Subject: Robot vacuum and mop for our mid-price range

Hello,

Our customers in flats and family homes want floors swept and wiped daily while they are out. We need a lidar robot vacuum cleaner that also mops, with a small charging dock. It is a middle-priced product, so cost matters, but it must last and be easy to clean. We plan 100,000 a year.

It must pass under furniture with 105 mm of clearance and turn round between chair legs 380 mm apart; soft bristles may brush them. Without its dock it may weigh 3.6 kg. It works on hard floors and short carpet, among hair and grit, at 0.25 m/s or more, and crosses 10 mm door sills. It must not drive off a stair, and should touch furniture with no more than 10 N.

One charge must give 1.8 hours at an average draw of 40 W, and recharging may take 8 hours. Our service shops stock 14.4 V packs, so keep to that voltage. The map needs at least five full scans a second, with a class 1 laser.

It should hold 0.3 litres of dust and 0.2 litres of water. People empty and fill it at the sink, so no finger may reach the fan while they do. It must not leave a puddle when parked. Starting and sending it home must work without a phone.

The dock stands against a wall, at most 150 mm wide, 65 mm deep and 90 mm high. It takes our present 19 V, 1 A adapter with a 5.5 x 2.1 mm barrel plug.

We assemble in our own plant and mould there too. Around us are toolmakers, press shops, turners, spring makers, extruders, foundries, textile cutters, board assemblers and motor suppliers.

Regards,
Product management

## Design

**Turning between chair legs**

The plan shape comes first. A flat-nosed body reaches room corners better, but at 340 mm wide and with 170 mm ahead of the axle its corners lie 240 mm from the turning centre. It would need a 480 mm circle, and I have 380. So the body is round, 170 mm in radius, with the drive axle through its centre and the wheels 230 mm apart. The bumper's rubbing strip reaches 171.2 mm, and 2.5 mm of side float brings the turning circle to about 347 mm.

In height, the lid lies at 75 mm, the rim at 77 and the lidar's beam at 82.5, so that it looks over the rim. The turret ends at 94 mm.

**Where the weight sits**

The energy needed is 40 W x 1.8 h = 72 Wh. Four cells in series give 14.4 V. One row of 2.6 Ah cells holds 37 Wh, half of what I need; two rows hold 14.4 x 5.2 = 74.9 Wh, only 4 % more than I need, and would fall short as they age. So the two rows are 3.2 Ah cells of the same size: 14.4 x 6.4 = 92 Wh. The pack is 134 x 37 x 37 mm. Placed across the body ahead of the axle, it balances the bin and tank in the tail.

It does not quite balance a full tank. A 66 x 35 x 12 mm steel bar of 0.21 kg over the caster moves the centre of mass forward by about 7 mm. I then estimate it at 17 mm ahead of the axle dry and 5 mm ahead when full. Without the bar it would fall behind the axle and the nose would rise. At a height of 40 mm the full robot lifts its nose at 9.81 x 5/40 = 1.2 m/s², so the controller starts at 0.5 m/s².

**Wheels that follow a sill**

The belly pads stand 7 mm above the floor. On a 10 mm sill they lift the body by 3 mm, and rigidly mounted wheels would hang in the air. Each wheel therefore sits on a sprung arm that can drop about 26.5 mm. In normal running the arms rest on their stops, so the ride height stays constant.

For the drive I allow 2 N to accelerate, 3.5 N of rolling drag on carpet and 5 N for roller, scraper and mop: 10.5 N. A 3 W motor at 6,000 rpm gives 4.8 mN m. Through three spur stages of 61:1 at 73 % efficiency that is about 0.2 N m, or 0.2/0.034 = 5.9 N per tyre and 11.8 N for both. Held to 84 rpm, of a possible 98, the 34 mm tyre runs at 0.30 m/s. At a peak of 0.8 N m the last mesh carries 0.8/0.0168 = 48 N, and its teeth see about 48/(5.9 x 0.7 x 0.3) = 39 MPa, which the acetal pinion and the nylon wheel bear for short moments. Acetal and nylon gears alternate, and the output shaft runs in a ball bearing beside the wheel and a plain bush in the cover.

The caster's fork stays above the floor pan's underside, so of the caster a sill meets only the wheel. Dry, that wheel carries 31.4 x 17/112 = 4.8 N. Lifting it 10 mm takes 0.05 J, and the moving robot has ½ x 3.2 x 0.3² = 0.14 J.

**Picking up dirt**

A rigidly mounted roller either misses hard floors or digs into carpet. Mine hangs in a deck that pivots 56 mm ahead of it and rises 6°, or 5.9 mm. A silicone bellows joins the deck to a fixed port, so no seal slides. A 10 W motor through 7.9:1 gives 0.06 N m at 1,200 rpm, or 3 N at the bristle tips. One three-armed brush at the right front sweeps edges and corners. It uses the wheel's gear train, folded to fit beside the battery.

The bin lies behind the roller and slides out at the tail. Lifting it out through the top would need a hinged lid in the deck and would carry wet parts over the electronics. The price of the rear exit is that the robot must leave its dock before it is emptied. The fan stands to the left of the bin, because behind it the fan would block that exit. Its 43 mm impeller at 25,000 rpm has a tip speed of 56 m/s; ½ x 1.2 x 56² suggests about 1.9 kPa, to be tested. Bars leave gaps under 6 mm in the fan's inlet, and a magnet in the bin lets the fan run only with the bin home.

A wick would go on wetting the pad after parking. A peristaltic pump stops the water with the robot, and forked channels in the mop plate share it among four outlets.

**A head that never stops turning**

A motor on the lidar's axis would take the space that power and data need. So the motor stands 48 mm to the side and drives the turntable by a round belt at 6:1. A pair of coils carries power and a light beam carries data through the hollow hub, so no lead has to cross to the turning head. The motor's 1.6 mN m becomes about 9 at the head, against 4 allowed for bearing and belt. The cap's four posts, one of them at the nose, each cut narrow gaps in the scan, so an infrared obstacle sensor also looks ahead through the bumper.

**Touching and stopping**

The front half-ring moves back 4 mm against a steel leaf. Each arm of the leaf is free for 34 mm beyond its tab and 6 x 0.4 mm in section, which gives 0.46 N/mm, so full travel adds 3.7 N for the pair. Slanted arms on the bumper press two switches, which tell a frontal knock from one on the flank.

Four downward sensors lie round the nose. The inner ones see an edge 23 mm before the caster reaches it; stopping from 0.3 m/s in that distance takes 2 m/s², before any delay.

**Making 100,000 a year**

At this number moulds pay for themselves. Most shells and frames are ABS with walls of about 2 to 3 mm, and most upright faces lean 0.6 to 1°. Windows and undercuts are placed so that slides or shut-offs can form them. The fan's back plate is glass-filled nylon for the motor's heat. The roller core is extruded and sawn, contacts and leaf are stamped, and the balance weight is sawn from bar. Motors, bearings, ranging head, sensors, pump and cells are bought.

Modules are built on the bench and lowered into the chassis: roller deck, wheels, side brush drive, fan, main board. The bin slides in. The top cover carries lidar, keys and the sensor that looks up; its four leads have 120 mm of slack, so they are plugged in while it stands on edge. Other leads run from the main board's edges, with slack at the moving arms and deck. Bumper and lid follow, then battery, brush and mop from below. In service the battery comes out after four screws, the roller guard unclips, and the mop plate pulls off its magnets.

**Against the brief**

- Furniture at 105 mm: met, 94 mm.
- Turning within 380 mm: met, about 347 mm, bristles aside.
- Mass of 3.6 kg: 3.2 kg by estimate, to be weighed.
- Speed: met by calculation, 0.30 m/s against 0.25.
- Hair and grit on hard floor and short carpet: pick-up is to be tested.
- Lasting and easy to clean: life isn't shown, and wear of motors, gears and belt must be worked out. Bin, roller and mop come out without tools; cleaning them is to be tried.
- 10 mm sills: the bumper's foot clears at 12 mm; the crossing, above all with the mop on, is to be tested. The mop's ramp ends at 8.8 mm, so a narrow sill that the wheels have left meets its edge; it must reach 10 mm.
- Stairs: forwards, to be tested. Backwards, missed: the tail has no edge sensor, so the software may reverse only over floor just covered, and edge sensors must be added at the tail.
- Contact below 10 N: at a slow touch 3.7 N from the leaf, plus its preload and the switches; to be tested. At full speed missed: 0.14 J over 4 mm of travel averages 36 N. So the controller slows the robot to 0.05 m/s before whatever its sensors see: that leaves ½ x 3.2 x 0.05² = 0.004 J, and the leaf takes ½ x 3.7 x 0.004 = 0.0074 J over its travel. Furniture that they don't see still feels the full knock, so this stays open: even at a steady 10 N the bumper needs 0.14/10 = 14 mm of travel, and must be redrawn.
- 1.8 hours at 40 W and 14.4 V: 92/40 = 2.3 h when new, if the pack is drained fully; to be tested. It is enough until the pack has aged to 72/92 = 78 %.
- Recharge in 8 hours: at 0.8 A the pack would take 6.4/0.8 = 8 h before its final taper. The charger gives 0.9 A, or 15 of the adapter's 19 W: 6.4/0.9 = 7.1 h plus taper, which must be tested to end within the 0.9 h left.
- Five scans a second, class 1: met, six turns a second with a class 1 head, apart from the narrow gaps at the posts. Each post hides the laser and then the lens, about 8 x 9° = 72° a turn; whether the map fills these gaps as the robot moves is to be tested.
- Dust 0.3 l: missed. The chamber holds 149 x 62 x 38 mm = 0.35 l, but its inlet begins 18 mm above the chamber's own floor, and level dust reaches it at 149 x 62 x 18 mm = 0.17 l; how much fuller it gets is to be tested. Using up all 11 mm left under the furniture would bring only 149 x 62 x 29 mm = 0.27 l, and a wider chamber would take the tank's room, so I ask the buyer: is emptying at 0.17 l acceptable? Water 0.2 l: met, 6,440 mm² x 39.7 mm less the walls' lean, about 0.25 l.
- Fingers off the fan: bars and interlock provided, to be tested with a probe.
- No puddle: to be tested.
- Start and home without a phone: met, two keys under one button.
- Dock: met, 136 x 56 x 78 mm within 150 x 65 x 90, with the right inlet for the adapter.
- Middle price: not costed; parts and moulds must be priced first.

Other weak spots are the turret, which has no bump switch, and the brushed motors, whose life under daily use must be tested. Furniture that catches the turret can feel more than 10 N, and a sprung cap would not cure it: 0.14 J at 10 N takes 14 mm, and the turning head lies 1.6 mm behind the posts. So a sensor at the lid's front edge, 98 mm ahead of the turret, looks up and stops the robot. From 0.3 m/s that takes 0.3²/(2 x 0.098) = 0.46 m/s², before any delay; whether it tells an underside at 94 mm from one at 105 is to be tested. It sees only a spot above the middle of the nose, so an edge that covers just one side of the turret can still catch it. The sensing must be widened to the whole turret.

The model that follows has no chamber that holds 0.3 l below its inlet. That needs a new layout of bin and tank, or the buyer's word on 0.17 l, and holds up its release. So do the bumper's short travel, the mop's low ramp, the turret's unwatched sides and the missing sensors at the tail.

design.py (build123d, millimetres) builds the pieces and their assembly, and ends with product, the parts list, where each made piece names the folder of its shop programs. Part 1 of 4:

FILE: design.py
"""Lidar robot vacuum and mop with its charging dock. The nose is toward -Y, the robot's left toward +X."""
import math

from build123d import *


# ---- Moulding
DRAFT, TALL_DRAFT = 1, 0.6  # upright walls lean by so much
PAN, WALL, SKIN = 3, 2.5, 2  # chassis floor and deck, shells, small parts
PLAY = 0.2  # running clearance
PRESS = 0.99  # a moulded hole is so much of the pin that is pressed into it
NYLON_PRESS = 0.08  # interference of a pin in nylon, which gives more
SEAT = 0.09  # interference of a bearing ring
PILOT, CLEAR, BOSS = 2.3, 3.3, 6.4  # for 2.9 thread-forming screws
SMALL_PILOT, SMALL_CLEAR, SMALL_BOSS = 1.75, 2.5, 5  # for 2.2 screws
SINK_D = 4.5  # head of the countersunk screws

# ---- Body
BODY_R, LID_R, RIM_R = 170, 150, 161.5
UNDER = 10  # ground clearance
FLOOR = UNDER + PAN
LEDGE, LEDGE_TOP = 14.8, 16.8  # step round the chassis
NOSE_R, NOSE_STEP_R, TAIL_R, TAIL_STEP_R = 162.3, 155, 166.8, 164  # chassis outline
SKIRT, GUTTER, DECK, LID_TOP, RIM_TOP = 15.5, 64, 73, 75, 77
CEILING, SHELL = DECK - PAN, 2.8
SPLIT, SPLIT_EDGE = 4, 1.2  # the rear wall begins here, with a broken edge
RAMP_HIGH, RAMP_LONG = 2.4, 3.5  # lead-in under the nose
RIB_LOW, BAFFLE = 68, 58  # the cover's ribs; where its splash and exhaust walls meet those below
GRILLE_COLUMNS, GRILLE_ROWS, GRILLE_LOW, GRILLE_PITCH, GRILLE_SLOT = ((31, 53), (57, 79), (83, 103)), 6, 27, 6.5, 3  # alike on the right side
TOWERS = [(s * x, y) for x, y in ((27, -138), (72, -39), (150, 50), (111, 112)) for s in (1, -1)]
TOWER_TOP = 48
SKID_LOW, SKID_AT = 7, (0, -30)  # pads under the floor
BUTTON_Y, BUTTON_LONG, BUTTON_WIDE = -103, 37, 19
KEY_Z, KEY_PITCH, KEY_HIGH = 62.5, 18, 5  # key board and its two switches
KEY_EYES = [(24, BUTTON_Y + s * 12) for s in (1, -1)]
KEY_POST = (-16, BUTTON_Y)

# ---- Bumper
BUMP, BUMP_SIDE, CREASE = 4, 2.5, 61
BUMPER_END, BUMPER_LOW, STRIP_R, LIP_R, LIP = -2.5, 14, 155.5, 155, 69.5
BUMPER_IN = BODY_R - SHELL
RUB_R, RUB_TOP, RUB_ARC = 171.2, 21, 168
BUMPER_BOSS_R, BUMPER_ANGLES = 168.4, (-170, -142, -114, -66, -38, -10)
FEELER_X, FEELER_Y, FEELER_FACE, FEELER_TURN = 159.5, -12, 8.6, 45  # arms whose slanted faces press the switches
CENTRING = 35  # each arm's nose rests in a V, where the leaf centres the bumper again after a knock on its flank
WINDOW_Z, WINDOW_WIDE, WINDOW_HIGH, WINDOW_R, PANE_R, WINDOW_EDGE = 41, 85, 27, 6, 164.5, 1
LEAF_T, LEAF_BEND, LEAF_HALF, LEAF_ROOT, LEAF_SWEEP = 0.4, 2.4, 49, 18, 2
LEAF_Y, LEAF_LOW, LEAF_WIDE, LEAF_SEAT = -158.5, 15.5, 6, 26
LEAF_SCREWS = [(s * 11, -153) for s in (1, -1)]

# ---- Spur gears: (teeth, module, profile shift)
MOTOR_PINION, FIRST_WHEEL = (12, 0.5, 0.3), (44, 0.5, -0.3)
FIRST_PINION, SECOND_WHEEL = (12, 0.6, 0.3), (50, 0.6, -0.3)
SECOND_PINION, OUTPUT_WHEEL = (12, 0.7, 0.3), (48, 0.7, -0.3)
ROLLER_PINION, IDLER_WHEEL = (14, 0.7, 0.3), (50, 0.7, -0.3)
IDLER_PINION, ROLLER_WHEEL = (15, 0.7, 0.2), (33, 0.7, -0.2)
DRIVE_STAGES = ((OUTPUT_WHEEL, SECOND_PINION), (SECOND_WHEEL, FIRST_PINION), (FIRST_WHEEL, MOTOR_PINION))
ROLLER_STAGES = ((ROLLER_WHEEL, IDLER_PINION), (IDLER_WHEEL, ROLLER_PINION))
GEAR_ROOM, GEAR_PIN, PIN_SEAT, END_PLAY, CASE_WALL = 12, 2, 1.5, 0.3, 1.8
SHAFT_END, SHAFT_FLATS, BEARING_LOW = -17, 6, -8  # output shaft, from the floor of its case


def polar(radius, angle, centre=(0, 0)):
    return centre[0] + radius * math.cos(math.radians(angle)), centre[1] + radius * math.sin(math.radians(angle))


def swung(point, centre, angle):
    """A point turned about a centre."""
    u, v = point[0] - centre[0], point[1] - centre[1]
    return polar(math.hypot(u, v), math.degrees(math.atan2(v, u)) + angle, centre)


def train(stages, headings, start=0):
    """Centres of a gear train from its output to its motor, and the angle of each shaft that brings the teeth into mesh."""
    centres, turns = [(0, 0)], [start]
    for (wheel, pinion), heading in zip(stages, headings):
        centres.append(polar((wheel[0] + pinion[0]) * wheel[1] / 2, heading, centres[-1]))
        turns.append(heading + 180 + 180 / pinion[0] - (turns[-1] - heading) * wheel[0] / pinion[0])
    return centres, turns


# ---- Wheel modules. On the arm, places are (rearward, upward) from the axle
TRACK, TYRE_R, TYRE_WIDE, HUB_R, LUGS = 230, 34, 18, 29, 24
ARM_X = 127.5  # floor of the gear case
ARM_PIVOT, ARM_DROP, PIVOT_PIN = (-56, -10), 27, 4
ARM_GEARS, ARM_TURNS = train(DRIVE_STAGES, (166, 166, 166))
ARM_LUGS = ((0, -35), (1, 115), (2, 250))  # cover screws: which lobe, and where on its rim
ARM_HORN, ARM_STOP = (-54, 31), 21.5
FRAME_IN, FRAME_OUT, FRAME_FRONT, FRAME_REAR, FRAME_LOW = 101.5, 145, -62, 40.5, 19.5
FRAME_ROOF, ROOF_EDGE = TYRE_R + ARM_STOP, ARM_X - SKIN  # the roof stands as far from the tyre as the gear case does
FRAME_SCREWS = [(97, -70), (148.8, -24), (135, 45)]
SPRING_X, SPRING_POST_Y, SPRING_D, SPRING_PEG = 131, 30, 6.5, 3.2
SPRING_Z = TYRE_R + ARM_HORN[1]
SWITCH_HIGH, SWITCH_HOLES, PLUNGER = 6, 6.5, 4.5  # micro switch
FEELER_HEEL, FEELER_NOSE = (FEELER_X, FEELER_Y + 1), polar(1.6, -CENTRING, (FEELER_X, FEELER_Y))
DROP_SWITCH = (114, -62, 15)  # foot of the plunger, and the underside
BUMP_SWITCH = (*polar(PLUNGER + 0.1, FEELER_TURN + 90, polar(3.5, FEELER_TURN, FEELER_HEEL)), 23)

# ---- Caster
CASTER_Y, CASTER_WELL, CASTER_ROOF, CASTER_TOP = -117, 22.3, 36.5, 52.5
CASTER_R, CASTER_WIDE, CASTER_TRAIL, STEM_D = 14, 10, 5, 4
THRUST_R = 2.8  # the narrow land that the fork swivels on; land and stem take silicone grease
WEIGHT_HALF, WEIGHT_Y, WEIGHT_T = 33, (-131, -96), 12  # a steel bar over the caster balances the full tank
WEIGHT_SEAT, WEIGHT_SCREWS, WEIGHT_HOLE, WEIGHT_BORE = CASTER_ROOF + WALL, [(s * 19.5, -100) for s in (1, -1)], 3.4, 10

# ---- Side brush, on the right
BRUSH_AT, BRUSH_REACH, BRUSH_TURN, BRUSH_ARMS = (-81, -114), 75, 185, 3
TUFT_D, TUFT_ROOT, TUFT_Z, TUFT_SLOPE = 3.6, 10, 6.7, 4.2  # a tuft is one straight bundle whose tip lies on the floor
SOFT_ARM_D, SOFT_ARM_R = 5.4, 26
SIDE_Z = 32  # floor of its gear case
SIDE_GEARS, SIDE_TURNS = train(DRIVE_STAGES, (135, 135, 30), BRUSH_TURN)
SIDE_LUGS, SIDE_EARS = ((0, -30), (1, 190), (3, 45)), [(23.5, 5), (1.5, 28)]

# ---- Roller deck
ROLLER_Y, ROLLER_Z, ROLLER_R, CORE_R, CORE_BORE, ROLLER_HALF = 22, 20.3, 20.2, 11, 10, 71
SLOT_LOW, SLOT_TOP, SLOT_WIDE, SLOT_NECK = 7, 9.2, 4.6, 2.2  # T-slots in the core, for blades and bristle strips
HOOD_R, HOOD_HALF, HOOD_LOW = 21.5, 78, 7
HOOD_END = HOOD_HALF + SKIN
HOOD_FRONT, HOOD_REAR = ROLLER_Y - HOOD_R - SKIN, ROLLER_Y + HOOD_R + SKIN
DECK_PIVOT, DECK_FLOAT, DECK_ARM_X, TRUNNION, SADDLE_X = (-34, 34), 6, 36.5, 5, 31
SADDLE_TOP, SADDLE_PITCH = DECK_PIVOT[1] + TRUNNION / 2 + PLAY, 14
DECK_ARM = [(HOOD_FRONT + 1, HOOD_LOW), (-4, HOOD_LOW), (-6, FLOOR), (-14, FLOOR), (-36.5, 30.5), (-38, DECK_PIVOT[1])]  # underside
THROAT_Y, THROAT_HALF, THROAT_LOW, THROAT_HIGH, THROAT_R, CHIMNEY_TOP = 39, 30, 38, 52, 4, 56.5  # the clear way from deck to bin
PORT_HALF, PORT_Y, PORT_NECK = 39, (49.1, 51.7), 1.5  # wall of the chassis that holds the bellows's rear end
DECK_SPRINGS, DECK_SPRING_D, DECK_SPRING_LOW = [(s * 55, ROLLER_Y) for s in (1, -1)], 8, 45
DECK_STOP = swung((THROAT_Y - 0.5, CHIMNEY_TOP), DECK_PIVOT, DECK_FLOAT)[1]  # two ribs of the cover stop the deck
ROLLER_GEARS, ROLLER_TURNS = train(ROLLER_STAGES, (152, 152))
ROLLER_LUGS, ROLLER_EARS = ((0, -10), (1, 95), (2, 235)), [(17, 20), (1, 28.5)]
CLIP_X, CLIP_WIDE, CLIP_T, CLIP_CATCH, BARB, BARB_WIDE, GUARD_LOW = 56, 14, 1.5, 19, 0.7, 5.4, 4.8
CAP_R, PEG, PEG_LAND, PEG_TIP = 7.5, 7, 9, 15

# ---- Bin, tank and mop
BIN_HALF, BIN_FRONT, BIN_R, BIN_LOW, BIN_RIM, BAY_TOP = 100, 51.5, 169.4, 17.3, 59.5, 65
BIN_FLOOR, BIN_TOP = BIN_LOW + WALL, BIN_RIM + SKIN
WEDGE, WEDGE_END, SEAL_RECESS = 4, 100, 1.3  # the left wall narrows toward the front, so that it closes on the fan's gasket without wiping it
WEDGE_IN = (WEDGE_END - BIN_FRONT) * math.tan(math.radians(WEDGE))
BIN_MAGNET, BIN_MAGNET_D, BIN_MAGNET_T = (62, 64), 6, 2  # a Hall switch under it lets the fan run only with the bin in
DUST_REAR, TANK_FRONT, CHANNEL_X, HINGE, LID_OPEN = 116, 126, -81, (121, 62.5), 135
KNUCKLES, LID_CATCHES, CATCH_Z, SEAL_Z = [-68, 86], [-48, 62], 48, 58.2
FILTER_X, FILTER_THICK, MESH_THICK, FAN_PORT = 72, 12, 2, (26, 21, 8)
LATCH_HALF, LATCH_FRONT, LATCH_REAR, LATCH_LOW, LATCH_PRESS, HOOK_HALF = 16, 151, 165.5, 40, 4, 8
HOOK_LONG, HOOK_BITE, HOOK_RAMP, HOOK_PLAY = 8, 2.5, 30, 0.6
LATCH_SPRING_Y, LATCH_SPRING_D, LATCH_WIRE = 158, 6, 0.6
VALVE_X, VALVE_Z, VALVE_HOLE, ELBOW_HOLE, FILLER = -90, 26, 7.4, 6.05, (-52, 143)
ELBOW_Y, ELBOW_SCREW, ELBOW_SEAT = 49.1, (VALVE_X, 38), VALVE_Z - 3.8
MOP_FRONT, MOP_R, MOP_Y, PAD_T, MOP_NOSE, MOP_RAMP_TOP = 63, 171.5, -4, 4, 53.5, 8.8
MOP_MAGNETS, MOP_PEGS = [(s * 68, 118) for s in (1, -1)], [(s * 36, 72) for s in (1, -1)]
HOOK_TAPES, HOOK_TAPE = [(-95, 77), (95, 77), (0, 135)], (50, 20, 0.5, 2)
PUMP_AT, PUMP_Z, DRIP_Y = (-117, 82), 17.5, 92
RILL, RILL_WALL, RILL_PITCH, OUTLET_PITCH, OUTLET_D = 3.2, 1.6, 4.8, 64, 1.2  # channels in the mop plate

# ---- Fan. On it, places are (rearward, upward) from its shaft
FAN_X, FAN_Y, FAN_Z, FAN_INLET, VOLUTE_DEEP = 103.4, 76, 43, 25, 18
FAN_CUP, FAN_CUP_R, INLET_SEAT, INLET_BAR, INLET_PITCH = 13, 14.3, 1.5, 1.4, 6.5  # the motor's cup; the gasket's seat; bars that keep fingers out
IMPELLER_R, BLADES, SPIRAL_R, SPIRAL_STEP = 21.5, 9, 23.8, 1.6
VOLUTE_LUGS = [(23, 17), (26.5, -13), (-26, -17.5)]
FAN_FEET, FAN_FOOT_X, FAN_SEAT = (-19.5, 19.5), 127.6, 36

# ---- Lidar
LIDAR_Y, TURRET_TOP, TURRET_R, TURRET_BAND, DISC_R, DISC_T = -8, 94, 36.3, 88, 34.5, 0.5
RING_R, RING_TOP, TURRET_POST, LID_HOLE_R = 38.3, 77, 4.5, 39
ROTOR_R, ROTOR_TOP, BEAM_Z = 31, 89.5, 82.5
LINK_TOP, LIDAR_LOW, LIDAR_RIM, LIDAR_BEARING, TABLE_TOP = 53, 55, 64.5, 59, 68.5
LIDAR_EARS = [polar(44, a) for a in (45, 135, 225, 315)]
PULLEY_X, BELT_Z, BELT_D, TABLE_PITCH_R, PULLEY_PITCH_R = -48, 62, 1.5, 27.6, 4.6
PULLEY_R, PULLEY_LOW, PULLEY_HIGH = 5.5, 59.5, 5
HOOD_POSTS, HEAD_SCREWS, LINK_SCREWS = [(s * 14, -17) for s in (1, -1)], [(s * 21, -3) for s in (1, -1)], [(0, s * 14) for s in (1, -1)]
LINK_PAD = (15, 0)
TEETH, TOOTH_R, TOOTH_WIDE, INDEX_WIDE = 15, 21.7, 4.5, 2.2  # one narrow tooth marks the nose

# ---- Battery, boards and sensors
PACK_AT, PACK_LONG, PACK_SIDE, PACK_LOW = (2, -72), 134, 37, UNDER + SKIN
WELL_X, WELL_WIDE, WELL_ROOF, SHELF, PACK_PLAY = (-66.4, 76.5), 40, 50.5, 10, 1
PACK_PAD = (100, 16, 2, 2)  # foam that takes up the pack's play and its swelling
SOCKET_AT, SOCKET_LOW, HARNESS_X = (72.5, -84.5), 42, -98.4
WELL_SCREWS = [(x, PACK_AT[1] + s * 12) for x in (WELL_X[0] - 5.5, WELL_X[1] + 5.5) for s in (1, -1)]
BOARD_T, BOARD_Z, BOARD_HALF, BOARD_FRONT, BOARD_REAR = 1.6, 56, 62, -130, -56
BOARD_SCREWS = [(s * x, y) for x, y in ((46, -73), (38, -114)) for s in (1, -1)]
CLIFFS, CLIFF_R, CLIFF_EAR, CLIFF_SEAT = (-142, -108, -72, -38), 142, 8.5, 17.5  # four, by their angle round the nose
EYE_SCREWS, EYE_SEAT = [(s * 11, -135.5) for s in (1, -1)], 43.5  # obstacle sensor
OVERHEAD_AT, OVERHEAD_D = (0, -142), 6  # sensor that looks up for furniture too low for the turret
SPEAKER_AT, SPEAKER_EARS, SPEAKER_SEAT = (80, -108), 17, 17
CONTACT_X, CONTACT_WIDE, CONTACT_T, CONTACT_BEND, CONTACT_Y, CONTACT_SCREW_Y = 25, 18, 0.4, 1.2, 163.8, 155

# ---- Dock
DOCK_AT, DOCK_LONG, DOCK_DEEP, DOCK_HIGH, DOCK_R = (-2, 231), 136, 41, 78, 15
DOCK_FOOT, DOCK_PLATE, TONGUE, PLINTH_HALF, PLINTH_TOP = 1, 3, -42, 50, 8
DOCKED, BAY_PLAY = 189.6, 0.3  # from the robot's centre to the dock's while it charges; the foot plate is cut back round the mop
BEAM_PITCH, BEAM_SLIT, BAFFLE_TOP, JACK_WALL = 6.5, 1.6, 19, 1.5
LAMP_AT, INLET_Y, INLET_Z = (-37, 2), 2.5, 12.5
DOCK_SCREWS = [(s * 60.5, t * 13) for s in (1, -1) for t in (1, -1)]
DOCK_BOARD_Z, DOCK_BOARD_SCREWS, DOCK_BOARD_PEG = 4.6, [(-41, 10), (42, 10)], (0, 11)
DOCK_POST_Y, DOCK_POST_TOP, NOSE_Z, NOSE_OUT, CONTACT_PEG_Y, CONTACT_PEG, DOCK_LEAF_T = -9, 38, 12.5, 7, -4.6, 1.6, 0.3  # sprung contacts


# ---- Features that many pieces use
def level(z):
    return Plane.XY.offset(z)


def outline(*corners):
    """A face through corners (x, y) or (x, y, radius)."""
    with BuildSketch() as sketch:
        with BuildLine():
            FilletPolyline([c[:2] for c in corners], radius=[c[2] if len(c) > 2 else 0 for c in corners], close=True)
        make_face()
    return sketch.sketch


def drafted(amount, sketch=None, angle=DRAFT, way=(0, 0, 1), mode=Mode.ADD):
    """Extrudes a sketch along way, or against it, so that it narrows by the draft as it goes."""
    pull, solids = Vector(way) * math.copysign(1, amount), []
    for solid in extrude(sketch, abs(amount), dir=pull, mode=Mode.PRIVATE).solids():
        root, *sides, _ = solid.faces().sort_by(Axis((0, 0, 0), pull))
        solids.append(solid.draft(sides, Plane(root.center(), z_dir=pull), angle) if angle else solid)
    add(solids, mode=mode)


def posts(spots, d, root, tip, angle=DRAFT, mode=Mode.ADD):
    """Round bosses or pockets, d across at the root."""
    with BuildSketch(level(root)) as sketch:
        with Locations(*spots):
            Circle(d / 2)
    drafted(tip - root, sketch.sketch, angle, mode=mode)


def holes(spots, d, mouth, end, angle=0):
    posts(spots, d, mouth, end, angle, Mode.SUBTRACT)


def pilots(spots, d, mouth, end):
    """Deep holes for thread-forming screws taper."""
    holes(spots, d, mouth, end, TALL_DRAFT)


def seat(d, floor, mouth, mode=Mode.SUBTRACT):
    """A bearing's seat about Z: a straight land at its shoulder, and a lead-in."""
    land, lead_in = floor + math.copysign(2.9, mouth - floor), -2 if mode == Mode.SUBTRACT else 2
    posts([(0, 0)], d, floor, land, 0, mode)
    posts([(0, 0)], d, land, mouth, lead_in, mode)


def sunk_holes(spots, face, end):
    """Clearance holes for countersunk 2.2 screws."""
    holes(spots, SMALL_CLEAR, face, end)
    holes(spots, SINK_D, face, face + math.copysign(1.1, end - face), 45)


def blocks(boxes, root, tip, radius=0, angle=DRAFT, mode=Mode.ADD):
    """Ribs, pads or pockets on rectangles (x0, x1, y0, y1)."""
    with BuildSketch(level(root)) as sketch:
        for x0, x1, y0, y1 in boxes:
            with Locations(((x0 + x1) / 2, (y0 + y1) / 2)):
                RectangleRounded(abs(x1 - x0), abs(y1 - y0), radius) if radius else Rectangle(abs(x1 - x0), abs(y1 - y0))
    drafted(tip - root, sketch.sketch, angle, mode=mode)


def pockets(boxes, mouth, end, radius=0, angle=DRAFT):
    blocks(boxes, mouth, end, radius, angle, Mode.SUBTRACT)


def both_sides(*boxes):
    return [(s * x0, s * x1, y0, y1) for x0, x1, y0, y1 in boxes for s in (1, -1)]


def turned(*corners, start=0, arc=360, mode=Mode.ADD):
    """Revolves a section of (radius, z) or (radius, z, fillet) about Z."""
    revolve((Rot(Z=start) * (Plane.XZ * outline(*corners))).faces(), Axis.Z, arc, mode=mode)


def across(sketch, x0, x1, angle=0, mode=Mode.ADD):
    """Extrudes a side view, drawn as (y, z), from x0 to x1."""
    drafted(x1 - x0, Plane.YZ.offset(x0) * sketch, angle, (1, 0, 0), mode)


def along(sketch, y0, y1, angle=0, mode=Mode.ADD):
    """Extrudes a front view, drawn as (x, z), from y0 to y1."""
    drafted(y1 - y0, Plane.XZ.offset(-y0) * sketch, angle, (0, 1, 0), mode)


def discs(spots, d):
    with BuildSketch() as sketch:
        with Locations(*spots):
            Circle(d / 2)
    return sketch.sketch


def panel(u0, u1, v0, v1, radius=0):
    return outline((u0, v0, radius), (u1, v0, radius), (u1, v1, radius), (u0, v1, radius))


def strip_section(path, thick, inner):
    """The section of a strip that is bent along the middle line path, with that inner radius."""
    with BuildSketch() as sketch:
        with BuildLine():
            FilletPolyline(path, radius=inner + thick / 2)
        trace(line_width=thick)
    return sketch.sketch


def lean(height, angle=TALL_DRAFT):
    return height * math.tan(math.radians(angle))


# ---- Body
def chassis_plan(inset, nose_r, tail_r):
    """The nose is set back by the bumper's travel; the tail is concentric with the body."""
    nose, tail, y = nose_r - inset, tail_r - inset, SPLIT + inset
    front, rear = math.sqrt(nose**2 - (y - BUMP) ** 2), math.sqrt(tail**2 - y**2)
    with BuildSketch() as plan:
        with BuildLine():
            ThreePointArc((-front, y), (0, BUMP - nose), (front, y))
            ThreePointArc((rear, y), (0, tail), (-rear, y))
            Line((front, y), (rear, y))
            Line((-rear, y), (-front, y))
        make_face()
    return plan.sketch


def switch_screws(x, y, side):
    return [(side * (x + s * SWITCH_HOLES / 2), y) for s in (1, -1)]


def shifted(spots, by):
    return [(x + by[0], y + by[1]) for x, y in spots]


DROP_SCREWS = [p for s in (1, -1) for p in switch_screws(DROP_SWITCH[0], DROP_SWITCH[1] - 4.5, s)]
BUMP_SCREWS = [(s * x, y) for s in (1, -1) for x, y in (polar(t * SWITCH_HOLES / 2, FEELER_TURN, polar(4.5, FEELER_TURN + 90, BUMP_SWITCH)) for t in (1, -1))]
CLIFF_SCREWS = [polar(CLIFF_R - CLIFF_EAR, a) for a in CLIFFS]
SADDLE_SCREWS = [(s * SADDLE_X, DECK_PIVOT[0] + t * SADDLE_PITCH / 2) for s in (1, -1) for t in (1, -1)]
FAN_SCREWS = [(FAN_FOOT_X, FAN_Y + v) for v in FAN_FEET]
PUMP_SCREWS = [(PUMP_AT[0] - 14, PUMP_AT[1] + y) for y in (-12, 2)]
SPEAKER_SCREWS = [polar(s * SPEAKER_EARS, 20, SPEAKER_AT) for s in (1, -1)]
CONTACT_SCREWS = [(s * CONTACT_X, CONTACT_SCREW_Y) for s in (1, -1)]
BUMPER_SCREWS = [polar(BUMPER_BOSS_R, a) for a in BUMPER_ANGLES]
WELL_Y = (PACK_AT[1] - WELL_WIDE / 2, PACK_AT[1] + WELL_WIDE / 2)


def throat_plan(grow):
    return panel(-THROAT_HALF - grow, THROAT_HALF + grow, THROAT_LOW - grow, THROAT_HIGH + grow, THROAT_R + grow)


def either_side(*corners):
    """An outline on the left, and its mirror image on the right."""
    return outline(*corners) + outline(*[(-x, y) for x, y in reversed(corners)])


def feeler_notches():
    """Each lets its arm go rearward, or sideways up a flank of the V; the slanted side ends the travel."""
    x, y = FEELER_HEEL
    inboard = (x - BUMP_SIDE, FEELER_Y + lean(BUMP_SIDE, CENTRING))
    with BuildPart() as notches:
        plan = either_side(inboard, FEELER_NOSE, polar(10, CENTRING, FEELER_NOSE), (x + 9, y + BUMP + 9), (x - BUMP_SIDE, y + BUMP - BUMP_SIDE))
        drafted(LEDGE_TOP - LEDGE, level(LEDGE) * plan, 0)
    return notches.part


def receiver_notch():
    with BuildPart() as notch:
        blocks([(-6.1, 6.1, 152, BODY_R)], LEDGE_TOP, FLOOR)
    return notch.part


def caster_well(radius, rear):
    """Round at the front, square where it meets the battery's well."""
    return outline((-radius, rear, 1), (-radius, CASTER_Y - radius, radius - 0.1), (radius, CASTER_Y - radius, radius - 0.1), (radius, rear, 1))


def make_chassis():
    """The tray that carries every module"""
    caster, frames = [(0, CASTER_Y)], [(s * x, y) for x, y in FRAME_SCREWS for s in (1, -1)]
    with BuildPart() as chassis:
        # Floor pan, the ledge round it and the wall behind the bumper
        drafted(LEDGE_TOP - LEDGE, level(LEDGE) * chassis_plan(0, NOSE_R, TAIL_R), 0)
        drafted(UNDER - LEDGE, level(LEDGE) * chassis_plan(0, NOSE_STEP_R, TAIL_STEP_R))
        drafted(FLOOR - LEDGE_TOP, level(LEDGE_TOP) * chassis_plan(PAN, NOSE_STEP_R, TAIL_STEP_R), mode=Mode.SUBTRACT)
        with BuildSketch(level(LEDGE_TOP)):
            with Locations((0, BUMP)):
                Circle(NOSE_R)
                Circle(NOSE_R - 2.6, mode=Mode.SUBTRACT)
            with Locations((0, FEELER_NOSE[1] - 0.5)):
                Rectangle(400, 200, align=(Align.CENTER, Align.MIN), mode=Mode.SUBTRACT)
        drafted(GUTTER - LEDGE_TOP, angle=TALL_DRAFT)
        pockets([(-28, 28, -170, -140)], GUTTER, LEAF_SEAT)
        drafted(SIDE_Z - SKIN - 1 - GUTTER, level(GUTTER) * discs([BRUSH_AT], 42), mode=Mode.SUBTRACT)  # room for the side brush's gear case
        with BuildPart(mode=Mode.PRIVATE) as ramp:
            turned((NOSE_STEP_R - RAMP_LONG, UNDER), (NOSE_STEP_R + 1, UNDER), (NOSE_STEP_R + 1, UNDER + RAMP_HIGH * (1 + 1 / RAMP_LONG)), start=210, arc=120)
        add(Pos(0, BUMP) * ramp.part, mode=Mode.SUBTRACT)
        # Wells for caster and battery
        drafted(WEIGHT_SEAT - FLOOR, level(FLOOR) * caster_well(CASTER_WELL + SHELL, WELL_Y[0]))
        posts(caster, STEM_D + 5, CASTER_ROOF + WALL, CASTER_TOP)
        blocks([(WELL_X[0] - SHELL, WELL_X[1] + SHELL, WELL_Y[0] - SHELL, WELL_Y[1] + SHELL)], FLOOR, WELL_ROOF + WALL, 3, TALL_DRAFT)
        blocks([(WELL_X[0] - SHELF - 2, WELL_X[1] + SHELF + 2, WELL_Y[0] - 2, WELL_Y[1] + 2)], FLOOR, PACK_LOW + PAN, 3, 0)
        # Bin bay: side walls, stops and rails
        blocks([(BIN_HALF + 0.4, BIN_HALF + 3.3, FRAME_REAR + PLAY, 129), (-BIN_HALF - 0.4, -BIN_HALF - 3.3, 49, 129)], FLOOR, BAFFLE - PLAY, angle=TALL_DRAFT)
        blocks(both_sides((85.5, -HARNESS_X - 2, 49, BIN_FRONT + 0.4)), FLOOR, VALVE_Z + 8, angle=TALL_DRAFT)
        across(outline((FAN_Y - 21, 60), (FAN_Y - 20, FAN_Z - 21, 8), (FAN_Y + 20, FAN_Z - 21, 8), (FAN_Y + 21, 60)), BIN_HALF - 1, BIN_HALF + 4, mode=Mode.SUBTRACT)
        blocks(both_sides((49, 51, 56, 139), (90, 92, 56, 116), (14, 16, 56, 139), (39, 41, 147, 158), (10, 12, 147, 163)), FLOOR, BIN_LOW)
        blocks([(-BIN_HALF - 2, -BIN_HALF + 0.3, 60, 120)], FLOOR, BIN_FLOOR + 2, angle=TALL_DRAFT)  # holds the bin against the fan's gasket
        # Wall that closes the exhaust chamber ahead of the fan, outboard of the left wheel frame
        blocks([(134, 158, FRAME_REAR - 2.3, FRAME_REAR)], FLOOR, LEDGE_TOP, angle=TALL_DRAFT)
        blocks([(FRAME_OUT + PLAY, 161.4, FRAME_REAR - 2.2, FRAME_REAR - 0.1)], LEDGE_TOP, BAFFLE - PLAY, angle=TALL_DRAFT)
        # Coamings under the wheel frames, and stiffening ribs
        blocks(both_sides((FRAME_IN, FRAME_IN + 2.3, -56, FRAME_REAR), (FRAME_OUT - 1.3, FRAME_OUT + 0.7, -24, 36), (FRAME_IN, 135, FRAME_REAR - 2.3, FRAME_REAR)), FLOOR, FRAME_LOW)
        blocks(both_sides((51, 53, -51, -11), (15, 17, -51, -11), (32, 34, -128, -93), (23, 37, -115, -113), (102, 147, 49, 51), (102, 113, 111, 113)), FLOOR, FLOOR + 6)
        # Towers for the top cover's screws, and posts for the modules
        posts(TOWERS, 11.5, FLOOR, TOWER_TOP + 1.5, TALL_DRAFT)
        posts(frames, BOSS, FLOOR, FRAME_LOW)
        posts(shifted(SIDE_EARS, BRUSH_AT), BOSS, FLOOR, SIDE_Z - SKIN)
        posts(shifted(SIDE_GEARS[-1:], BRUSH_AT), 3.5, FLOOR, SIDE_Z - SKIN)
        posts(FAN_SCREWS, BOSS + 0.4, FLOOR, FAN_SEAT)
        posts(SADDLE_SCREWS, BOSS + 0.4, FLOOR, SADDLE_TOP)
        blocks(both_sides((SADDLE_X - 1.8, SADDLE_X + 1.8, DECK_PIVOT[0] - 5, DECK_PIVOT[0] + 5)), FLOOR, SADDLE_TOP)
        seat = TRUNNION / 2 + 0.1
        saddle = outline((DECK_PIVOT[0] - seat - 0.1, SADDLE_TOP + 1), (DECK_PIVOT[0] - seat, DECK_PIVOT[1] - seat, 2.4), (DECK_PIVOT[0] + seat, DECK_PIVOT[1] - seat, 2.4), (DECK_PIVOT[0] + seat + 0.1, SADDLE_TOP + 1))
        across(saddle, -SADDLE_X - 4, SADDLE_X + 4, mode=Mode.SUBTRACT)
        posts(BOARD_SCREWS[:2], SMALL_BOSS + 0.5, WELL_ROOF + WALL, BOARD_Z)
        posts(BOARD_SCREWS[2:], 7.4, FLOOR, BOARD_Z - 7, TALL_DRAFT)
        posts(BOARD_SCREWS[2:], SMALL_BOSS + 0.5, BOARD_Z - 7, BOARD_Z)
        posts(EYE_SCREWS, SMALL_BOSS, CASTER_ROOF + WALL, EYE_SEAT)
        posts(LEAF_SCREWS, SMALL_BOSS + 0.4, LEDGE_TOP, LEAF_SEAT)
        small_posts = ((CLIFF_SCREWS, CLIFF_SEAT), (DROP_SCREWS, DROP_SWITCH[2]), (PUMP_SCREWS, PUMP_Z), ([ELBOW_SCREW], ELBOW_SEAT), (SPEAKER_SCREWS, SPEAKER_SEAT), (CONTACT_SCREWS, LEDGE))
        for spots, top in small_posts:
            posts(spots, SMALL_BOSS, FLOOR, top)
        x, y = BUMP_SCREWS[1]
        blocks(both_sides((x - 3, x + 0.5, y - 3, y + 3)), FLOOR, LEDGE_TOP)
        posts(BUMP_SCREWS, SMALL_BOSS, LEDGE_TOP, BUMP_SWITCH[2])
        blocks(both_sides((FEELER_X, FEELER_X + 4.1, FEELER_Y - 4, FEELER_Y + 2)), LEDGE, LEDGE_TOP, angle=0)  # the bumper's forward stops
        x, y = DROP_SWITCH[0], DROP_SCREWS[0][1]
        blocks(both_sides((x - 7.5, x + 7.5, y - 4.5, y + 4.5)), UNDER, SKID_LOW, 3.5, 35)  # covers the tips of the drop switches' screws
        posts([SKID_AT], 10.8, UNDER, SKID_LOW, 35)  # the sprue is cut from this one
        for u, v in ((x, y), (-x, y), SKID_AT):  # a runner leads each pad over a sill
            across(outline((v - 15, UNDER), (v - 2, SKID_LOW), (v - 2, UNDER)), u - 1, u + 1)
        posts(WELL_SCREWS, SMALL_BOSS, PACK_LOW + PAN, 20)
        posts(MOP_MAGNETS, 13, FLOOR, UNDER + 4.8, 0)
        posts([BRUSH_AT], 18.4, FLOOR, SIDE_Z + BEARING_LOW - 0.5, TALL_DRAFT)
        # Hollows and openings from below
        drafted(CASTER_ROOF - UNDER, level(UNDER) * caster_well(CASTER_WELL, CASTER_Y + CASTER_WELL), mode=Mode.SUBTRACT)
        posts(WEIGHT_SCREWS, BOSS, CASTER_ROOF, CASTER_ROOF - 6)
        holes(caster, STEM_D + PLAY, CASTER_TOP, CASTER_ROOF)
        holes([SKID_AT], 7.4, FLOOR, UNDER, 35)
        pockets([(*WELL_X, *WELL_Y)], PACK_LOW, WELL_ROOF, 1, TALL_DRAFT)
        pockets([(WELL_X[0] - SHELF, WELL_X[1] + SHELF, *WELL_Y)], UNDER, PACK_LOW, 1, 0)
        pockets([(SOCKET_AT[0] - 2.5, SOCKET_AT[0] + 2.5, SOCKET_AT[1] - 4.5, SOCKET_AT[1] + 4.5)], WELL_ROOF, WELL_ROOF + WALL, 1, 0)
        blocks([(PACK_AT[0] + PACK_LONG / 2 + PACK_PLAY, WELL_X[1] + 0.4, y - 1, y + 1) for y in (PACK_AT[1] - 3, PACK_AT[1] + 10)], WELL_ROOF, FLOOR + 3, angle=TALL_DRAFT)
        holes(TOWERS, 7.5, UNDER, TOWER_TOP - WALL, TALL_DRAFT)
        holes(TOWERS, CLEAR, TOWER_TOP, TOWER_TOP - WALL)
        holes(TOWERS, 7, TOWER_TOP + 1.5, TOWER_TOP)
        holes(BOARD_SCREWS[2:], 4, UNDER, BOARD_Z - 8.5, TALL_DRAFT)
        holes([BRUSH_AT], 14.4, SIDE_Z + BEARING_LOW - 0.5, UNDER, TALL_DRAFT)
        pockets(both_sides((FRAME_IN + 3, FRAME_OUT - 2.5, -37, 37)), UNDER, FLOOR, 2, 0)
        pockets([(-85, 84, -8.5, PORT_Y[0]), (80, 98, -8.5, 44), (-85, -PORT_HALF, 40, 52), (PORT_HALF, 84, 40, 52)], UNDER, FLOOR, 2, 0)
        blocks([(-PORT_HALF, PORT_HALF, *PORT_Y)], FLOOR, THROAT_HIGH + 3.5, angle=TALL_DRAFT)
        half, sill = THROAT_HALF + PORT_NECK, THROAT_LOW - PORT_NECK
        along(outline((-half - 0.3, 60), (-half, sill, THROAT_R + PORT_NECK), (half, sill, THROAT_R + PORT_NECK), (half + 0.3, 60)), PORT_Y[0] - 1, PORT_Y[1] + 1, mode=Mode.SUBTRACT)
        with BuildSketch(level(UNDER)):
            for angle in CLIFFS:
                with Locations(Pos(polar(CLIFF_R, angle)) * Rot(Z=angle)):
                    RectangleRounded(8.4, 18.4, 1.2)
            with Locations(SPEAKER_AT), PolarLocations(5, 6):
                Circle(1.2)
            with Locations(*MOP_PEGS, (PUMP_AT[0], DRIP_Y)):
                Circle(2.7)
        extrude(amount=PAN, mode=Mode.SUBTRACT)
        holes(MOP_MAGNETS, 10.1, UNDER, UNDER + 3)
        # Notches for the bumper's arms, the contacts and the docking receiver
        add(feeler_notches(), mode=Mode.SUBTRACT)
        notches = both_sides((CONTACT_X - CONTACT_WIDE / 2 - 0.3, CONTACT_X + CONTACT_WIDE / 2 + 0.3, CONTACT_SCREW_Y, BODY_R))
        pockets(notches, LEDGE_TOP, LEDGE, angle=0)
        add(receiver_notch(), mode=Mode.SUBTRACT)
        along(discs([(VALVE_X, VALVE_Z)], ELBOW_HOLE), 48, BIN_FRONT + 1, mode=Mode.SUBTRACT)
        # Pilot holes
        for spots, top in ((frames, FRAME_LOW), (FAN_SCREWS, FAN_SEAT), (SADDLE_SCREWS, SADDLE_TOP), (shifted(SIDE_EARS, BRUSH_AT), SIDE_Z - SKIN)):
            pilots(spots, PILOT, top, FLOOR - 1)
        for spots, top in (*small_posts, (BUMP_SCREWS, BUMP_SWITCH[2])):
            if spots in (DROP_SCREWS, BUMP_SCREWS, [ELBOW_SCREW]):
                pilots(spots, SMALL_PILOT, top, top - 7.5)
            else:
                holes(spots, SMALL_PILOT, top, UNDER if spots is CONTACT_SCREWS else FLOOR - 1)
        holes(LEAF_SCREWS, SMALL_PILOT, LEAF_SEAT, LEDGE_TOP)
        pilots(WEIGHT_SCREWS, PILOT, WEIGHT_SEAT, CASTER_ROOF - 5)
        holes(BOARD_SCREWS[:2], SMALL_PILOT, BOARD_Z, WELL_ROOF + 0.5)  # blind, over the battery
        holes(BOARD_SCREWS[2:], SMALL_PILOT, BOARD_Z, BOARD_Z - 8.5)
        holes(EYE_SCREWS, SMALL_PILOT, EYE_SEAT, CASTER_ROOF + 1.2)
        holes(WELL_SCREWS, SMALL_PILOT, PACK_LOW, 20)
    return chassis.part


def button_plan(gap):
    with BuildSketch() as plan:
        with Locations((0, BUTTON_Y)):
            SlotOverall(BUTTON_LONG + 2 * gap, BUTTON_WIDE + 2 * gap, rotation=90)
    return plan.sketch


def bay_opening():
    with BuildPart() as opening:
        blocks([(-BIN_HALF - 0.9, BIN_HALF + 0.9, 125, 180)], SKIRT, BAY_TOP, angle=TALL_DRAFT)
        lead_in = outline((BODY_R - 2, BAY_TOP), (BODY_R + 1, BAY_TOP), polar(3.5, HOOK_RAMP, (BODY_R - 2, BAY_TOP)))  # for the latch's hook
        across(lead_in, -HOOK_HALF - 1, HOOK_HALF + 1)
    return opening.part


def ahead_of_split():
    with BuildPart() as ahead:
        across(outline((0, SKIRT - 1), (SPLIT - 0.4, SKIRT - 1), (SPLIT + 0.3, RIM_TOP + 1), (0, RIM_TOP + 1)), -180, 180)
    return ahead.part


def spring_spigots(root, tip):
    """They keep the ends of the deck's springs in place."""
    posts(DECK_SPRINGS, DECK_SPRING_D - 1.7, root, tip, 5)
    holes(DECK_SPRINGS, 3.4, tip, root, DRAFT)


def make_top_cover():
    wall_in, gutter_r, ears = BODY_R - SHELL, LID_R + 0.5, shifted(LIDAR_EARS, (0, LIDAR_Y))
    with BuildPart() as cover:
        # Rear half: wall, rolled rim and the ledge inside it
        turned((0, DECK), (RIM_R - 0.3, DECK), (RIM_R, RIM_TOP, 0.8), (BODY_R - lean(RIM_TOP - SKIRT), RIM_TOP, 5), (BODY_R, SKIRT), (wall_in, SKIRT),
               (wall_in - 0.65, RIM_TOP - WALL, 2.2), (RIM_R + 2.3, RIM_TOP - WALL), (RIM_R + 2.1, CEILING), (0, CEILING), arc=180)
        add(ahead_of_split(), mode=Mode.SUBTRACT)
        edge = either_side((BODY_R - SPLIT_EDGE - 1, SPLIT - 1.4), (BODY_R + 2, SPLIT - 1.4), (BODY_R + 2, SPLIT + SPLIT_EDGE + 1.6))
        extrude(level(SKIRT) * edge, RIM_TOP - SKIRT + 1, dir=(0, 0.012, 1), mode=Mode.SUBTRACT)
        # Front half: the deck steps down to a gutter that the bumper's lip slides over
        with BuildPart(mode=Mode.ADD):
            turned((0, DECK), (gutter_r - 0.15, DECK), (gutter_r, GUTTER + SKIN), (NOSE_R + 2, GUTTER + SKIN), (NOSE_R + 2, GUTTER), (gutter_r - 2.2, GUTTER), (gutter_r - 2.35, CEILING), (0, CEILING), start=177, arc=186)
            posts([(0, BUMP)], 2 * NOSE_R - 1, GUTTER, DECK, 0, Mode.INTERSECT)
            pockets([(-180, 180, SPLIT + 1.5, 20)], GUTTER, DECK, angle=0)
        with BuildPart(mode=Mode.ADD):
            for side in (1, -1):  # a wall closes each end of the gutter
                across(outline((SPLIT + 0.3, GUTTER), (SPLIT + 0.5, RIM_TOP - 1.5), (SPLIT + 2.9, RIM_TOP - 1.5), (SPLIT + 2.7, GUTTER)), side * (gutter_r - 1), side * BODY_R)
            turned((0, DECK - 1), (RIM_R + 1, DECK - 1), (RIM_R + 1, RIM_TOP - 1.5), (wall_in - 2, RIM_TOP - 1.5), (wall_in + 0.5, DECK - 1), (wall_in + 0.5, GUTTER), (0, GUTTER), mode=Mode.INTERSECT)
        posts([polar(157.5, a, (0, 1)) for a in (-165, -128, -52, -15)], 3, GUTTER + SKIN, LIP - 0.1)  # glides
        # Ribs and screw bosses
        blocks([(x - 0.9, x + 0.9, 36, math.sqrt(160**2 - x * x)) for x in (-75, -25, 25, 75)] + [(-w, w, y - 0.9, y + 0.9) for y, w in ((70, 100), (100, 100), (130, 92))], CEILING, RIB_LOW, angle=0)
        blocks([(-HOOK_HALF - 3, HOOK_HALF + 3, LATCH_REAR + HOOK_PLAY, wall_in)], RIM_TOP - WALL, BAY_TOP, angle=TALL_DRAFT)
        blocks(both_sides((24.1, 25.9, 32, 40)), CEILING, DECK_STOP, angle=TALL_DRAFT)
        blocks([(-THROAT_HALF - 1, THROAT_HALF + 1, PORT_Y[0] + 0.3, PORT_Y[1] - 0.3)], CEILING, THROAT_HIGH + PORT_NECK, angle=TALL_DRAFT)  # keeps the bellows in its seat
        # A splash wall round each tyre, and the upper walls of the exhaust chamber with a notch for the fan's lead
        splash = both_sides((FRAME_IN + 0.5, FRAME_IN + 2.3, -TYRE_R - 4, FRAME_REAR - 0.3), (FRAME_IN + 0.5, ARM_X - 3, -TYRE_R - 4, -TYRE_R - 2.2), (FRAME_IN + 0.5, ARM_X - 3, FRAME_REAR - 2.1, FRAME_REAR - 0.3))
        blocks(splash + [(ARM_X - 4, 162.6, FRAME_REAR - 2.1, FRAME_REAR - 0.3), (BIN_HALF + 1.1, BIN_HALF + 2.9, FRAME_REAR - 2.1, 133)], CEILING, BAFFLE + PLAY, angle=TALL_DRAFT)
        pockets([(BIN_HALF, BIN_HALF + 4, FRAME_REAR + 0.4, FRAME_REAR + 4)], BAFFLE, BAFFLE + 3)
        posts(TOWERS, BOSS + 0.7, CEILING, TOWER_TOP)
        posts(ears, SMALL_BOSS + 0.4, CEILING, LIDAR_RIM + SKIN)
        posts(KEY_EYES, SMALL_BOSS, CEILING, KEY_Z + BOARD_T + 3)
        posts([KEY_POST], SMALL_BOSS, CEILING, KEY_Z + BOARD_T)
        spring_spigots(CEILING, CEILING - 5)
        pilots(TOWERS, PILOT, TOWER_TOP, CEILING)
        holes(ears + KEY_EYES + [KEY_POST], SMALL_PILOT, KEY_Z, DECK)
        # Openings for turret, overhead sensor, button, bin and exhaust
        holes([(0, LIDAR_Y)], 2 * RING_R + 0.4, CEILING, DECK)
        holes([OVERHEAD_AT], OVERHEAD_D + 2 * PLAY, CEILING, DECK)
        drafted(PAN, level(CEILING) * button_plan(0.6), 0, mode=Mode.SUBTRACT)
        add(bay_opening(), mode=Mode.SUBTRACT)
        with BuildSketch() as slots:
            for front, rear in GRILLE_COLUMNS:
                with Locations([((front + rear) / 2, GRILLE_LOW + row * GRILLE_PITCH) for row in range(GRILLE_ROWS)]):
                    SlotOverall(rear - front, GRILLE_SLOT)
        for side in (1, -1):
            for column, (front, rear) in enumerate(GRILLE_COLUMNS):
                faces = [f for f in slots.faces() if front < f.center().X < rear]
                across(Sketch(faces), side * math.sqrt(BODY_R**2 - front**2), side * math.sqrt((wall_in - 1) ** 2 - rear**2), TALL_DRAFT, Mode.SUBTRACT)
    return cover.part


def make_lid():
    with BuildPart() as lid:
        with BuildSketch(level(DECK)):
            Circle(LID_R)
            with Locations((0, LIDAR_Y)):
                Circle(LID_HOLE_R, mode=Mode.SUBTRACT)
            with Locations(OVERHEAD_AT):
                Circle(OVERHEAD_D / 2 + PLAY, mode=Mode.SUBTRACT)
            add(button_plan(0.4), mode=Mode.SUBTRACT)
        extrude(amount=LID_TOP - DECK)
        chamfer(lid.faces().sort_by(Axis.Z)[-1].outer_wire().edges(), 0.5)
    return lid.part


def make_button():
    seat = KEY_Z + BOARD_T
    low, keys = seat + 1.8, [(0, BUTTON_Y + s * KEY_PITCH / 2) for s in (1, -1)]
    with BuildPart() as button:
        drafted(LID_TOP - low, level(low) * button_plan(0.1), TALL_DRAFT)
        chamfer(button.edges().group_by(Axis.Z)[-1], 0.3)
        drafted(LID_TOP - 1.8 - low, level(low) * button_plan(-1.4), TALL_DRAFT, mode=Mode.SUBTRACT)
        # Two flexure arms with their eyes, and a plunger on each switch
        blocks([(BUTTON_WIDE / 2 - 1.4, x, y - 1.2, y + 1.2) for x, y in KEY_EYES], low, low + 1.1, angle=0)
        posts(KEY_EYES, SMALL_BOSS + 0.5, low, seat + 3, 0)
        posts(KEY_EYES, SMALL_BOSS + 0.5, low, seat, 0)
        holes(KEY_EYES, SMALL_CLEAR, seat, seat + 3)
        posts(keys, 2.4, LID_TOP - 1.8, seat + KEY_HIGH + 0.25)
    return button.part


def make_battery_cover():
    """Closes the battery well from below"""
    with BuildPart() as cover:
        blocks([(WELL_X[0] - SHELF + PLAY, WELL_X[1] + SHELF - PLAY, WELL_Y[0] + PLAY, WELL_Y[1] - PLAY)], UNDER, PACK_LOW, 1, 0)
        sunk_holes(WELL_SCREWS, UNDER, PACK_LOW)
    return cover.part


def make_counterweight():
    """Keeps the caster loaded with a full tank and no mop under the tail"""
    with BuildPart() as weight:
        blocks([(-WEIGHT_HALF, WEIGHT_HALF, *WEIGHT_Y)], 0, WEIGHT_T, angle=0)
        holes(WEIGHT_SCREWS, WEIGHT_HOLE, 0, WEIGHT_T)
        holes([(0, CASTER_Y)], WEIGHT_BORE, 0, WEIGHT_T)
    return weight.part


# ---- Bumper
def window_plan(inset):
    return panel(-WINDOW_WIDE / 2 + inset, WINDOW_WIDE / 2 - inset, WINDOW_Z - WINDOW_HIGH / 2 + inset, WINDOW_Z + WINDOW_HIGH / 2 - inset, WINDOW_R - inset)

def behind_bumper():
    with BuildPart() as behind:
        across(outline((BUMPER_END, BUMPER_LOW), (BUMPER_END - lean(66), BUMPER_LOW + 66), (180, BUMPER_LOW + 66), (180, BUMPER_LOW)), -180, 180)
    return behind.part


def make_bumper():
    with BuildPart() as bumper:
        turned((BUMPER_IN, BUMPER_LOW), (BODY_R, BUMPER_LOW), (BODY_R - lean(CREASE - BUMPER_LOW), CREASE), (BODY_R - 1.5, 74, 6), (164, 76.6, 2), (159.5, LIP + SKIN, 2), (LIP_R + 0.4, LIP + SKIN), (LIP_R, LIP + SKIN - 0.4), (LIP_R, LIP),
               (160.3, LIP), (164.4, 73.8, 1), (BUMPER_IN - lean(58), 72, 3), start=180, arc=180)
        turned((BODY_R - 1, BUMPER_LOW), (RUB_R, BUMPER_LOW), (RUB_R - 0.1, RUB_TOP - 1), (BODY_R - 0.4, RUB_TOP + 0.5), (BODY_R - 1, RUB_TOP + 0.5), start=270 - RUB_ARC / 2, arc=RUB_ARC)
        add(behind_bumper(), mode=Mode.SUBTRACT)
        along(window_plan(-0.1), -BODY_R - 1, -155, 1, Mode.SUBTRACT)
        rim = min(bumper.faces().filter_by(GeomType.CONE).filter_by(lambda face: face.inner_wires()), key=lambda face: face.bounding_box().min.Y)
        chamfer(rim.inner_wires()[0].edges(), WINDOW_EDGE)
        with BuildPart():  # shallow ribs behind the strip's screws
            posts([polar(172, a) for a in BUMPER_ANGLES], 13, 74, BUMPER_LOW, TALL_DRAFT)
            posts([(0, 0)], 2 * BUMPER_IN + 0.6, BUMPER_LOW, 74, 0, Mode.INTERSECT)
        holes(BUMPER_SCREWS, SMALL_PILOT, BUMPER_LOW, RUB_TOP - 0.4)
    return bumper.part


def make_bumper_strip():
    """Runs under the chassis's ledge and keeps the bumper on."""
    low = BUMPER_LOW - SKIN
    with BuildPart() as strip:
        turned((STRIP_R, low), (BODY_R - 0.5, low), (BODY_R, low + 0.5), (BODY_R, BUMPER_LOW), (STRIP_R, BUMPER_LOW), start=180, arc=180)
        turned((BODY_R - 1, low), (RUB_R - 0.5, low), (RUB_R, low + 0.5), (RUB_R, BUMPER_LOW), (BODY_R - 1, BUMPER_LOW), start=270 - RUB_ARC / 2, arc=RUB_ARC)
        pockets([(-180, 180, BUMPER_END, 5)], low, BUMPER_LOW, angle=0)
        with BuildSketch(level(low)):  # room for the side float
            SlotCenterToCenter(2 * BUMP_SIDE, 2 * STRIP_R + 0.2)
        extrude(amount=SKIN, mode=Mode.SUBTRACT)
        x, y = polar(FEELER_FACE, FEELER_TURN, FEELER_HEEL)
        feelers = either_side(FEELER_HEEL, (FEELER_X, FEELER_Y), FEELER_NOSE, (x, FEELER_NOSE[1] + lean(x - FEELER_NOSE[0], CENTRING)), (x, y))
        drafted(BUMP_SWITCH[2] + SWITCH_HIGH - BUMPER_LOW, level(BUMPER_LOW) * feelers, TALL_DRAFT)
        sunk_holes(BUMPER_SCREWS, low, BUMPER_LOW)
    return strip.part


WINDOW_BACK = BUMPER_IN - lean(WINDOW_Z - BUMPER_LOW) - 0.2


def make_window():
    """A sunken pane with a lining for the bumper's opening and a flange behind it."""
    with BuildPart() as window:
        along(window_plan(0), -152, -BODY_R - 1, TALL_DRAFT)
        posts([(0, 0)], 2 * (BODY_R - 0.4 - WINDOW_EDGE), 0, 80, 0, Mode.INTERSECT)
        with BuildPart():
            along(window_plan(-2), -152, -BODY_R, 0)  # flange
            holes([(0, 0)], 2 * WINDOW_BACK - 3, 0, 80)
            along(window_plan(0), -152, -BODY_R, 0)
            posts([(0, 0)], 2 * WINDOW_BACK, 0, 80, 0, Mode.INTERSECT)
        holes([(0, 0)], 2 * PANE_R - 3.4, 0, 80)
        with BuildPart(mode=Mode.SUBTRACT):
            along(window_plan(1.1), -BODY_R, -157, 7)
            holes([(0, 0)], 2 * PANE_R, 0, 80)
    return window.part


LEAF_TAB_PATH = [(LEAF_Y - LEAF_T / 2, LEAF_LOW + LEAF_WIDE), (LEAF_Y - LEAF_T / 2, LEAF_SEAT + LEAF_T / 2), (LEAF_SCREWS[0][1] + 3, LEAF_SEAT + LEAF_T / 2)]


def make_bumper_spring():
    """A leaf across the nose: a tab for two screws, and two arms that press the bumper forward"""
    y = LEAF_Y - LEAF_T / 2
    tip = polar(LEAF_HALF - LEAF_ROOT, -LEAF_SWEEP, (LEAF_ROOT, y))
    with BuildPart() as leaf:
        arms = strip_section([(-tip[0], tip[1]), (-LEAF_ROOT, y), (LEAF_ROOT, y), tip], LEAF_T, LEAF_BEND)
        extrude(level(LEAF_LOW) * arms, LEAF_WIDE, dir=(0, 0, 1))
        across(strip_section(LEAF_TAB_PATH, LEAF_T, LEAF_BEND), -LEAF_ROOT + 3, LEAF_ROOT - 3)
        holes(LEAF_SCREWS, SMALL_CLEAR, LEAF_SEAT, LEAF_SEAT + LEAF_T)
    return leaf.part


def tip_radius(gear):
    teeth, module, shift = gear
    return module * (teeth / 2 + 1 + shift)


def gear_teeth(gear):
    """Involute teeth of 20 degrees, each 0.1 module thin for backlash; one tooth points along +X."""
    teeth, module, shift = gear
    pressure, tip = math.radians(20), tip_radius(gear)
    base, root = teeth * module / 2 * math.cos(pressure), tip - 2.25 * module
    involute = lambda a: math.tan(a) - a
    half = lambda r: math.degrees((math.pi / 2 + 2 * shift * math.tan(pressure) - 0.1) / teeth + involute(pressure) - involute(math.acos(min(base / r, 1))))
    flank = [(r, half(r)) for r in (root, (max(base, root) + tip) / 2 - 0.2 * module, tip)]
    with BuildSketch() as sketch:
        with BuildLine():
            edges = []
            for k in range(teeth):
                at = 360 * k / teeth
                rise, fall = [polar(r, at - a) for r, a in flank], [polar(r, at + a) for r, a in reversed(flank)]
                edges += [Edge.make_three_point_arc(*rise), Edge.make_line(rise[-1], fall[0]), Edge.make_three_point_arc(*fall), Edge.make_line(fall[-1], polar(root, at + 360 / teeth - flank[0][1]))]
            add(edges)
        make_face()
    return sketch.sketch


def toothed(gear, z0, z1):
    extrude(level(z0) * gear_teeth(gear), z1 - z0, dir=(0, 0, 1))


def recess(inner, outer, mouth, floor):
    """Cores a wheel out between its hub and its rim."""
    with BuildSketch(level(mouth)) as ring:
        Circle(outer)
        Circle(inner, mode=Mode.SUBTRACT)
    drafted(floor - mouth, ring.sketch, 3, mode=Mode.SUBTRACT)


AXIS = [(0, 0)]


def make_pinion(gear, shaft):
    """Its bore is 0.05 under the motor's shaft."""
    with BuildPart() as pinion:
        toothed(gear, 0, 5)
        holes(AXIS, shaft - 0.05, 0, 5)
    return pinion.part


def make_first_gear():
    with BuildPart() as gear:
        toothed(FIRST_WHEEL, 3, 6)
        toothed(FIRST_PINION, 6, GEAR_ROOM - END_PLAY)
        posts(AXIS, 5.5, 3, END_PLAY)
        recess(2.9, tip_radius(FIRST_WHEEL) - 2.7, 3, 4.2)
        holes(AXIS, GEAR_PIN + PLAY, 0, GEAR_ROOM)
    return gear.part


def make_step_gear(wheel, pinion):
    """The second gear of a drive, and the roller's idler: a pinion under a wheel."""
    with BuildPart() as gear:
        toothed(wheel, 7, 10.8)
        toothed(pinion, END_PLAY, 7)
        posts(AXIS, 5.5, 10.8, GEAR_ROOM - END_PLAY)
        recess(2.9, tip_radius(wheel) - 3.4, 10.8, 9)
        holes(AXIS, GEAR_PIN + PLAY, 0, GEAR_ROOM)
    return gear.part


def flats(grow):
    with BuildSketch() as sketch:
        Circle(3.9 + grow)
        Rectangle(SHAFT_FLATS + 2 * grow, 10, mode=Mode.INTERSECT)
    return sketch.sketch


def make_output_gear():
    """Wheel and shaft in one: a seat for a 688 bearing, flats for the hub, a journal in the cover."""
    with BuildPart() as gear:
        toothed(OUTPUT_WHEEL, 0.5, 6.4)
        recess(4.4, tip_radius(OUTPUT_WHEEL) - 3.6, 6.4, 2.7)
        posts(AXIS, 8.6, 6.4, 9.3)
        posts(AXIS, 6, 9.3, GEAR_ROOM + SKIN, 0)
        posts(AXIS, 10, 0.5, BEARING_LOW + 5)
        seat(8 + SEAT, BEARING_LOW + 5, BEARING_LOW, Mode.ADD)
        drafted(SHAFT_END - BEARING_LOW, level(BEARING_LOW) * flats(0), TALL_DRAFT)
        holes(AXIS, 3.4, GEAR_ROOM + SKIN, BEARING_LOW + 1, TALL_DRAFT)
        pilots(AXIS, PILOT, SHAFT_END, BEARING_LOW + 1)
    return gear.part


def make_roller_gear():
    """Its hub runs in a 6801 bearing and takes the roller's square peg."""
    with BuildPart() as gear:
        toothed(ROLLER_WHEEL, 0.5, 6.5)
        recess(5.8, tip_radius(ROLLER_WHEEL) - 3.2, 6.5, 2.7)
        posts(AXIS, 14, 0.5, 0)
        posts(AXIS, 12 + SEAT, 0, -5, 0)
        pockets([(-PEG / 2 - PLAY, PEG / 2 + PLAY, -PEG / 2 - PLAY, PEG / 2 + PLAY)], -5, 4.5, 1.2, TALL_DRAFT)
    return gear.part


def lobes_of(stages, centres):
    """Centre and inside radius of each chamber of a gear case; the last is round the motor's screws."""
    return list(zip(centres, [tip_radius(wheel) + 0.8 for wheel, _ in stages] + [11.7]))


def lug_places(lobes, lugs):
    return [polar(lobes[k][1] + CASE_WALL + 0.8, angle, lobes[k][0]) for k, angle in lugs]


def case_plan(lobes, grow, lugs=(), webs=()):
    with BuildSketch() as plan:
        for centre, radius in lobes:
            with Locations(centre):
                Circle(radius + grow)
        for place in lug_places(lobes, lugs):
            with Locations(place):
                Circle(SMALL_BOSS / 2 + 0.4)
        for web in webs:
            add(web)
    return plan.sketch


def tab(a, b, wide):
    """A round-ended tab from a to b."""
    with BuildSketch() as sketch:
        SlotCenterPoint(((a[0] + b[0]) / 2, (a[1] + b[1]) / 2), b, wide)
    return sketch.sketch


def gear_tub(lobes, lugs, webs=()):
    """Floor, wall, screw lugs and pin holes of a gear case."""
    drafted(-SKIN, case_plan(lobes, CASE_WALL, lugs, webs), 0)
    drafted(GEAR_ROOM, case_plan(lobes, CASE_WALL, lugs), TALL_DRAFT)
    drafted(-GEAR_ROOM, level(GEAR_ROOM) * case_plan(lobes, 0.1), TALL_DRAFT, mode=Mode.SUBTRACT)
    pilots(lug_places(lobes, lugs), SMALL_PILOT, GEAR_ROOM, 0)
    holes([centre for centre, _ in lobes[1:-1]], GEAR_PIN * PRESS, -PIN_SEAT, 0)
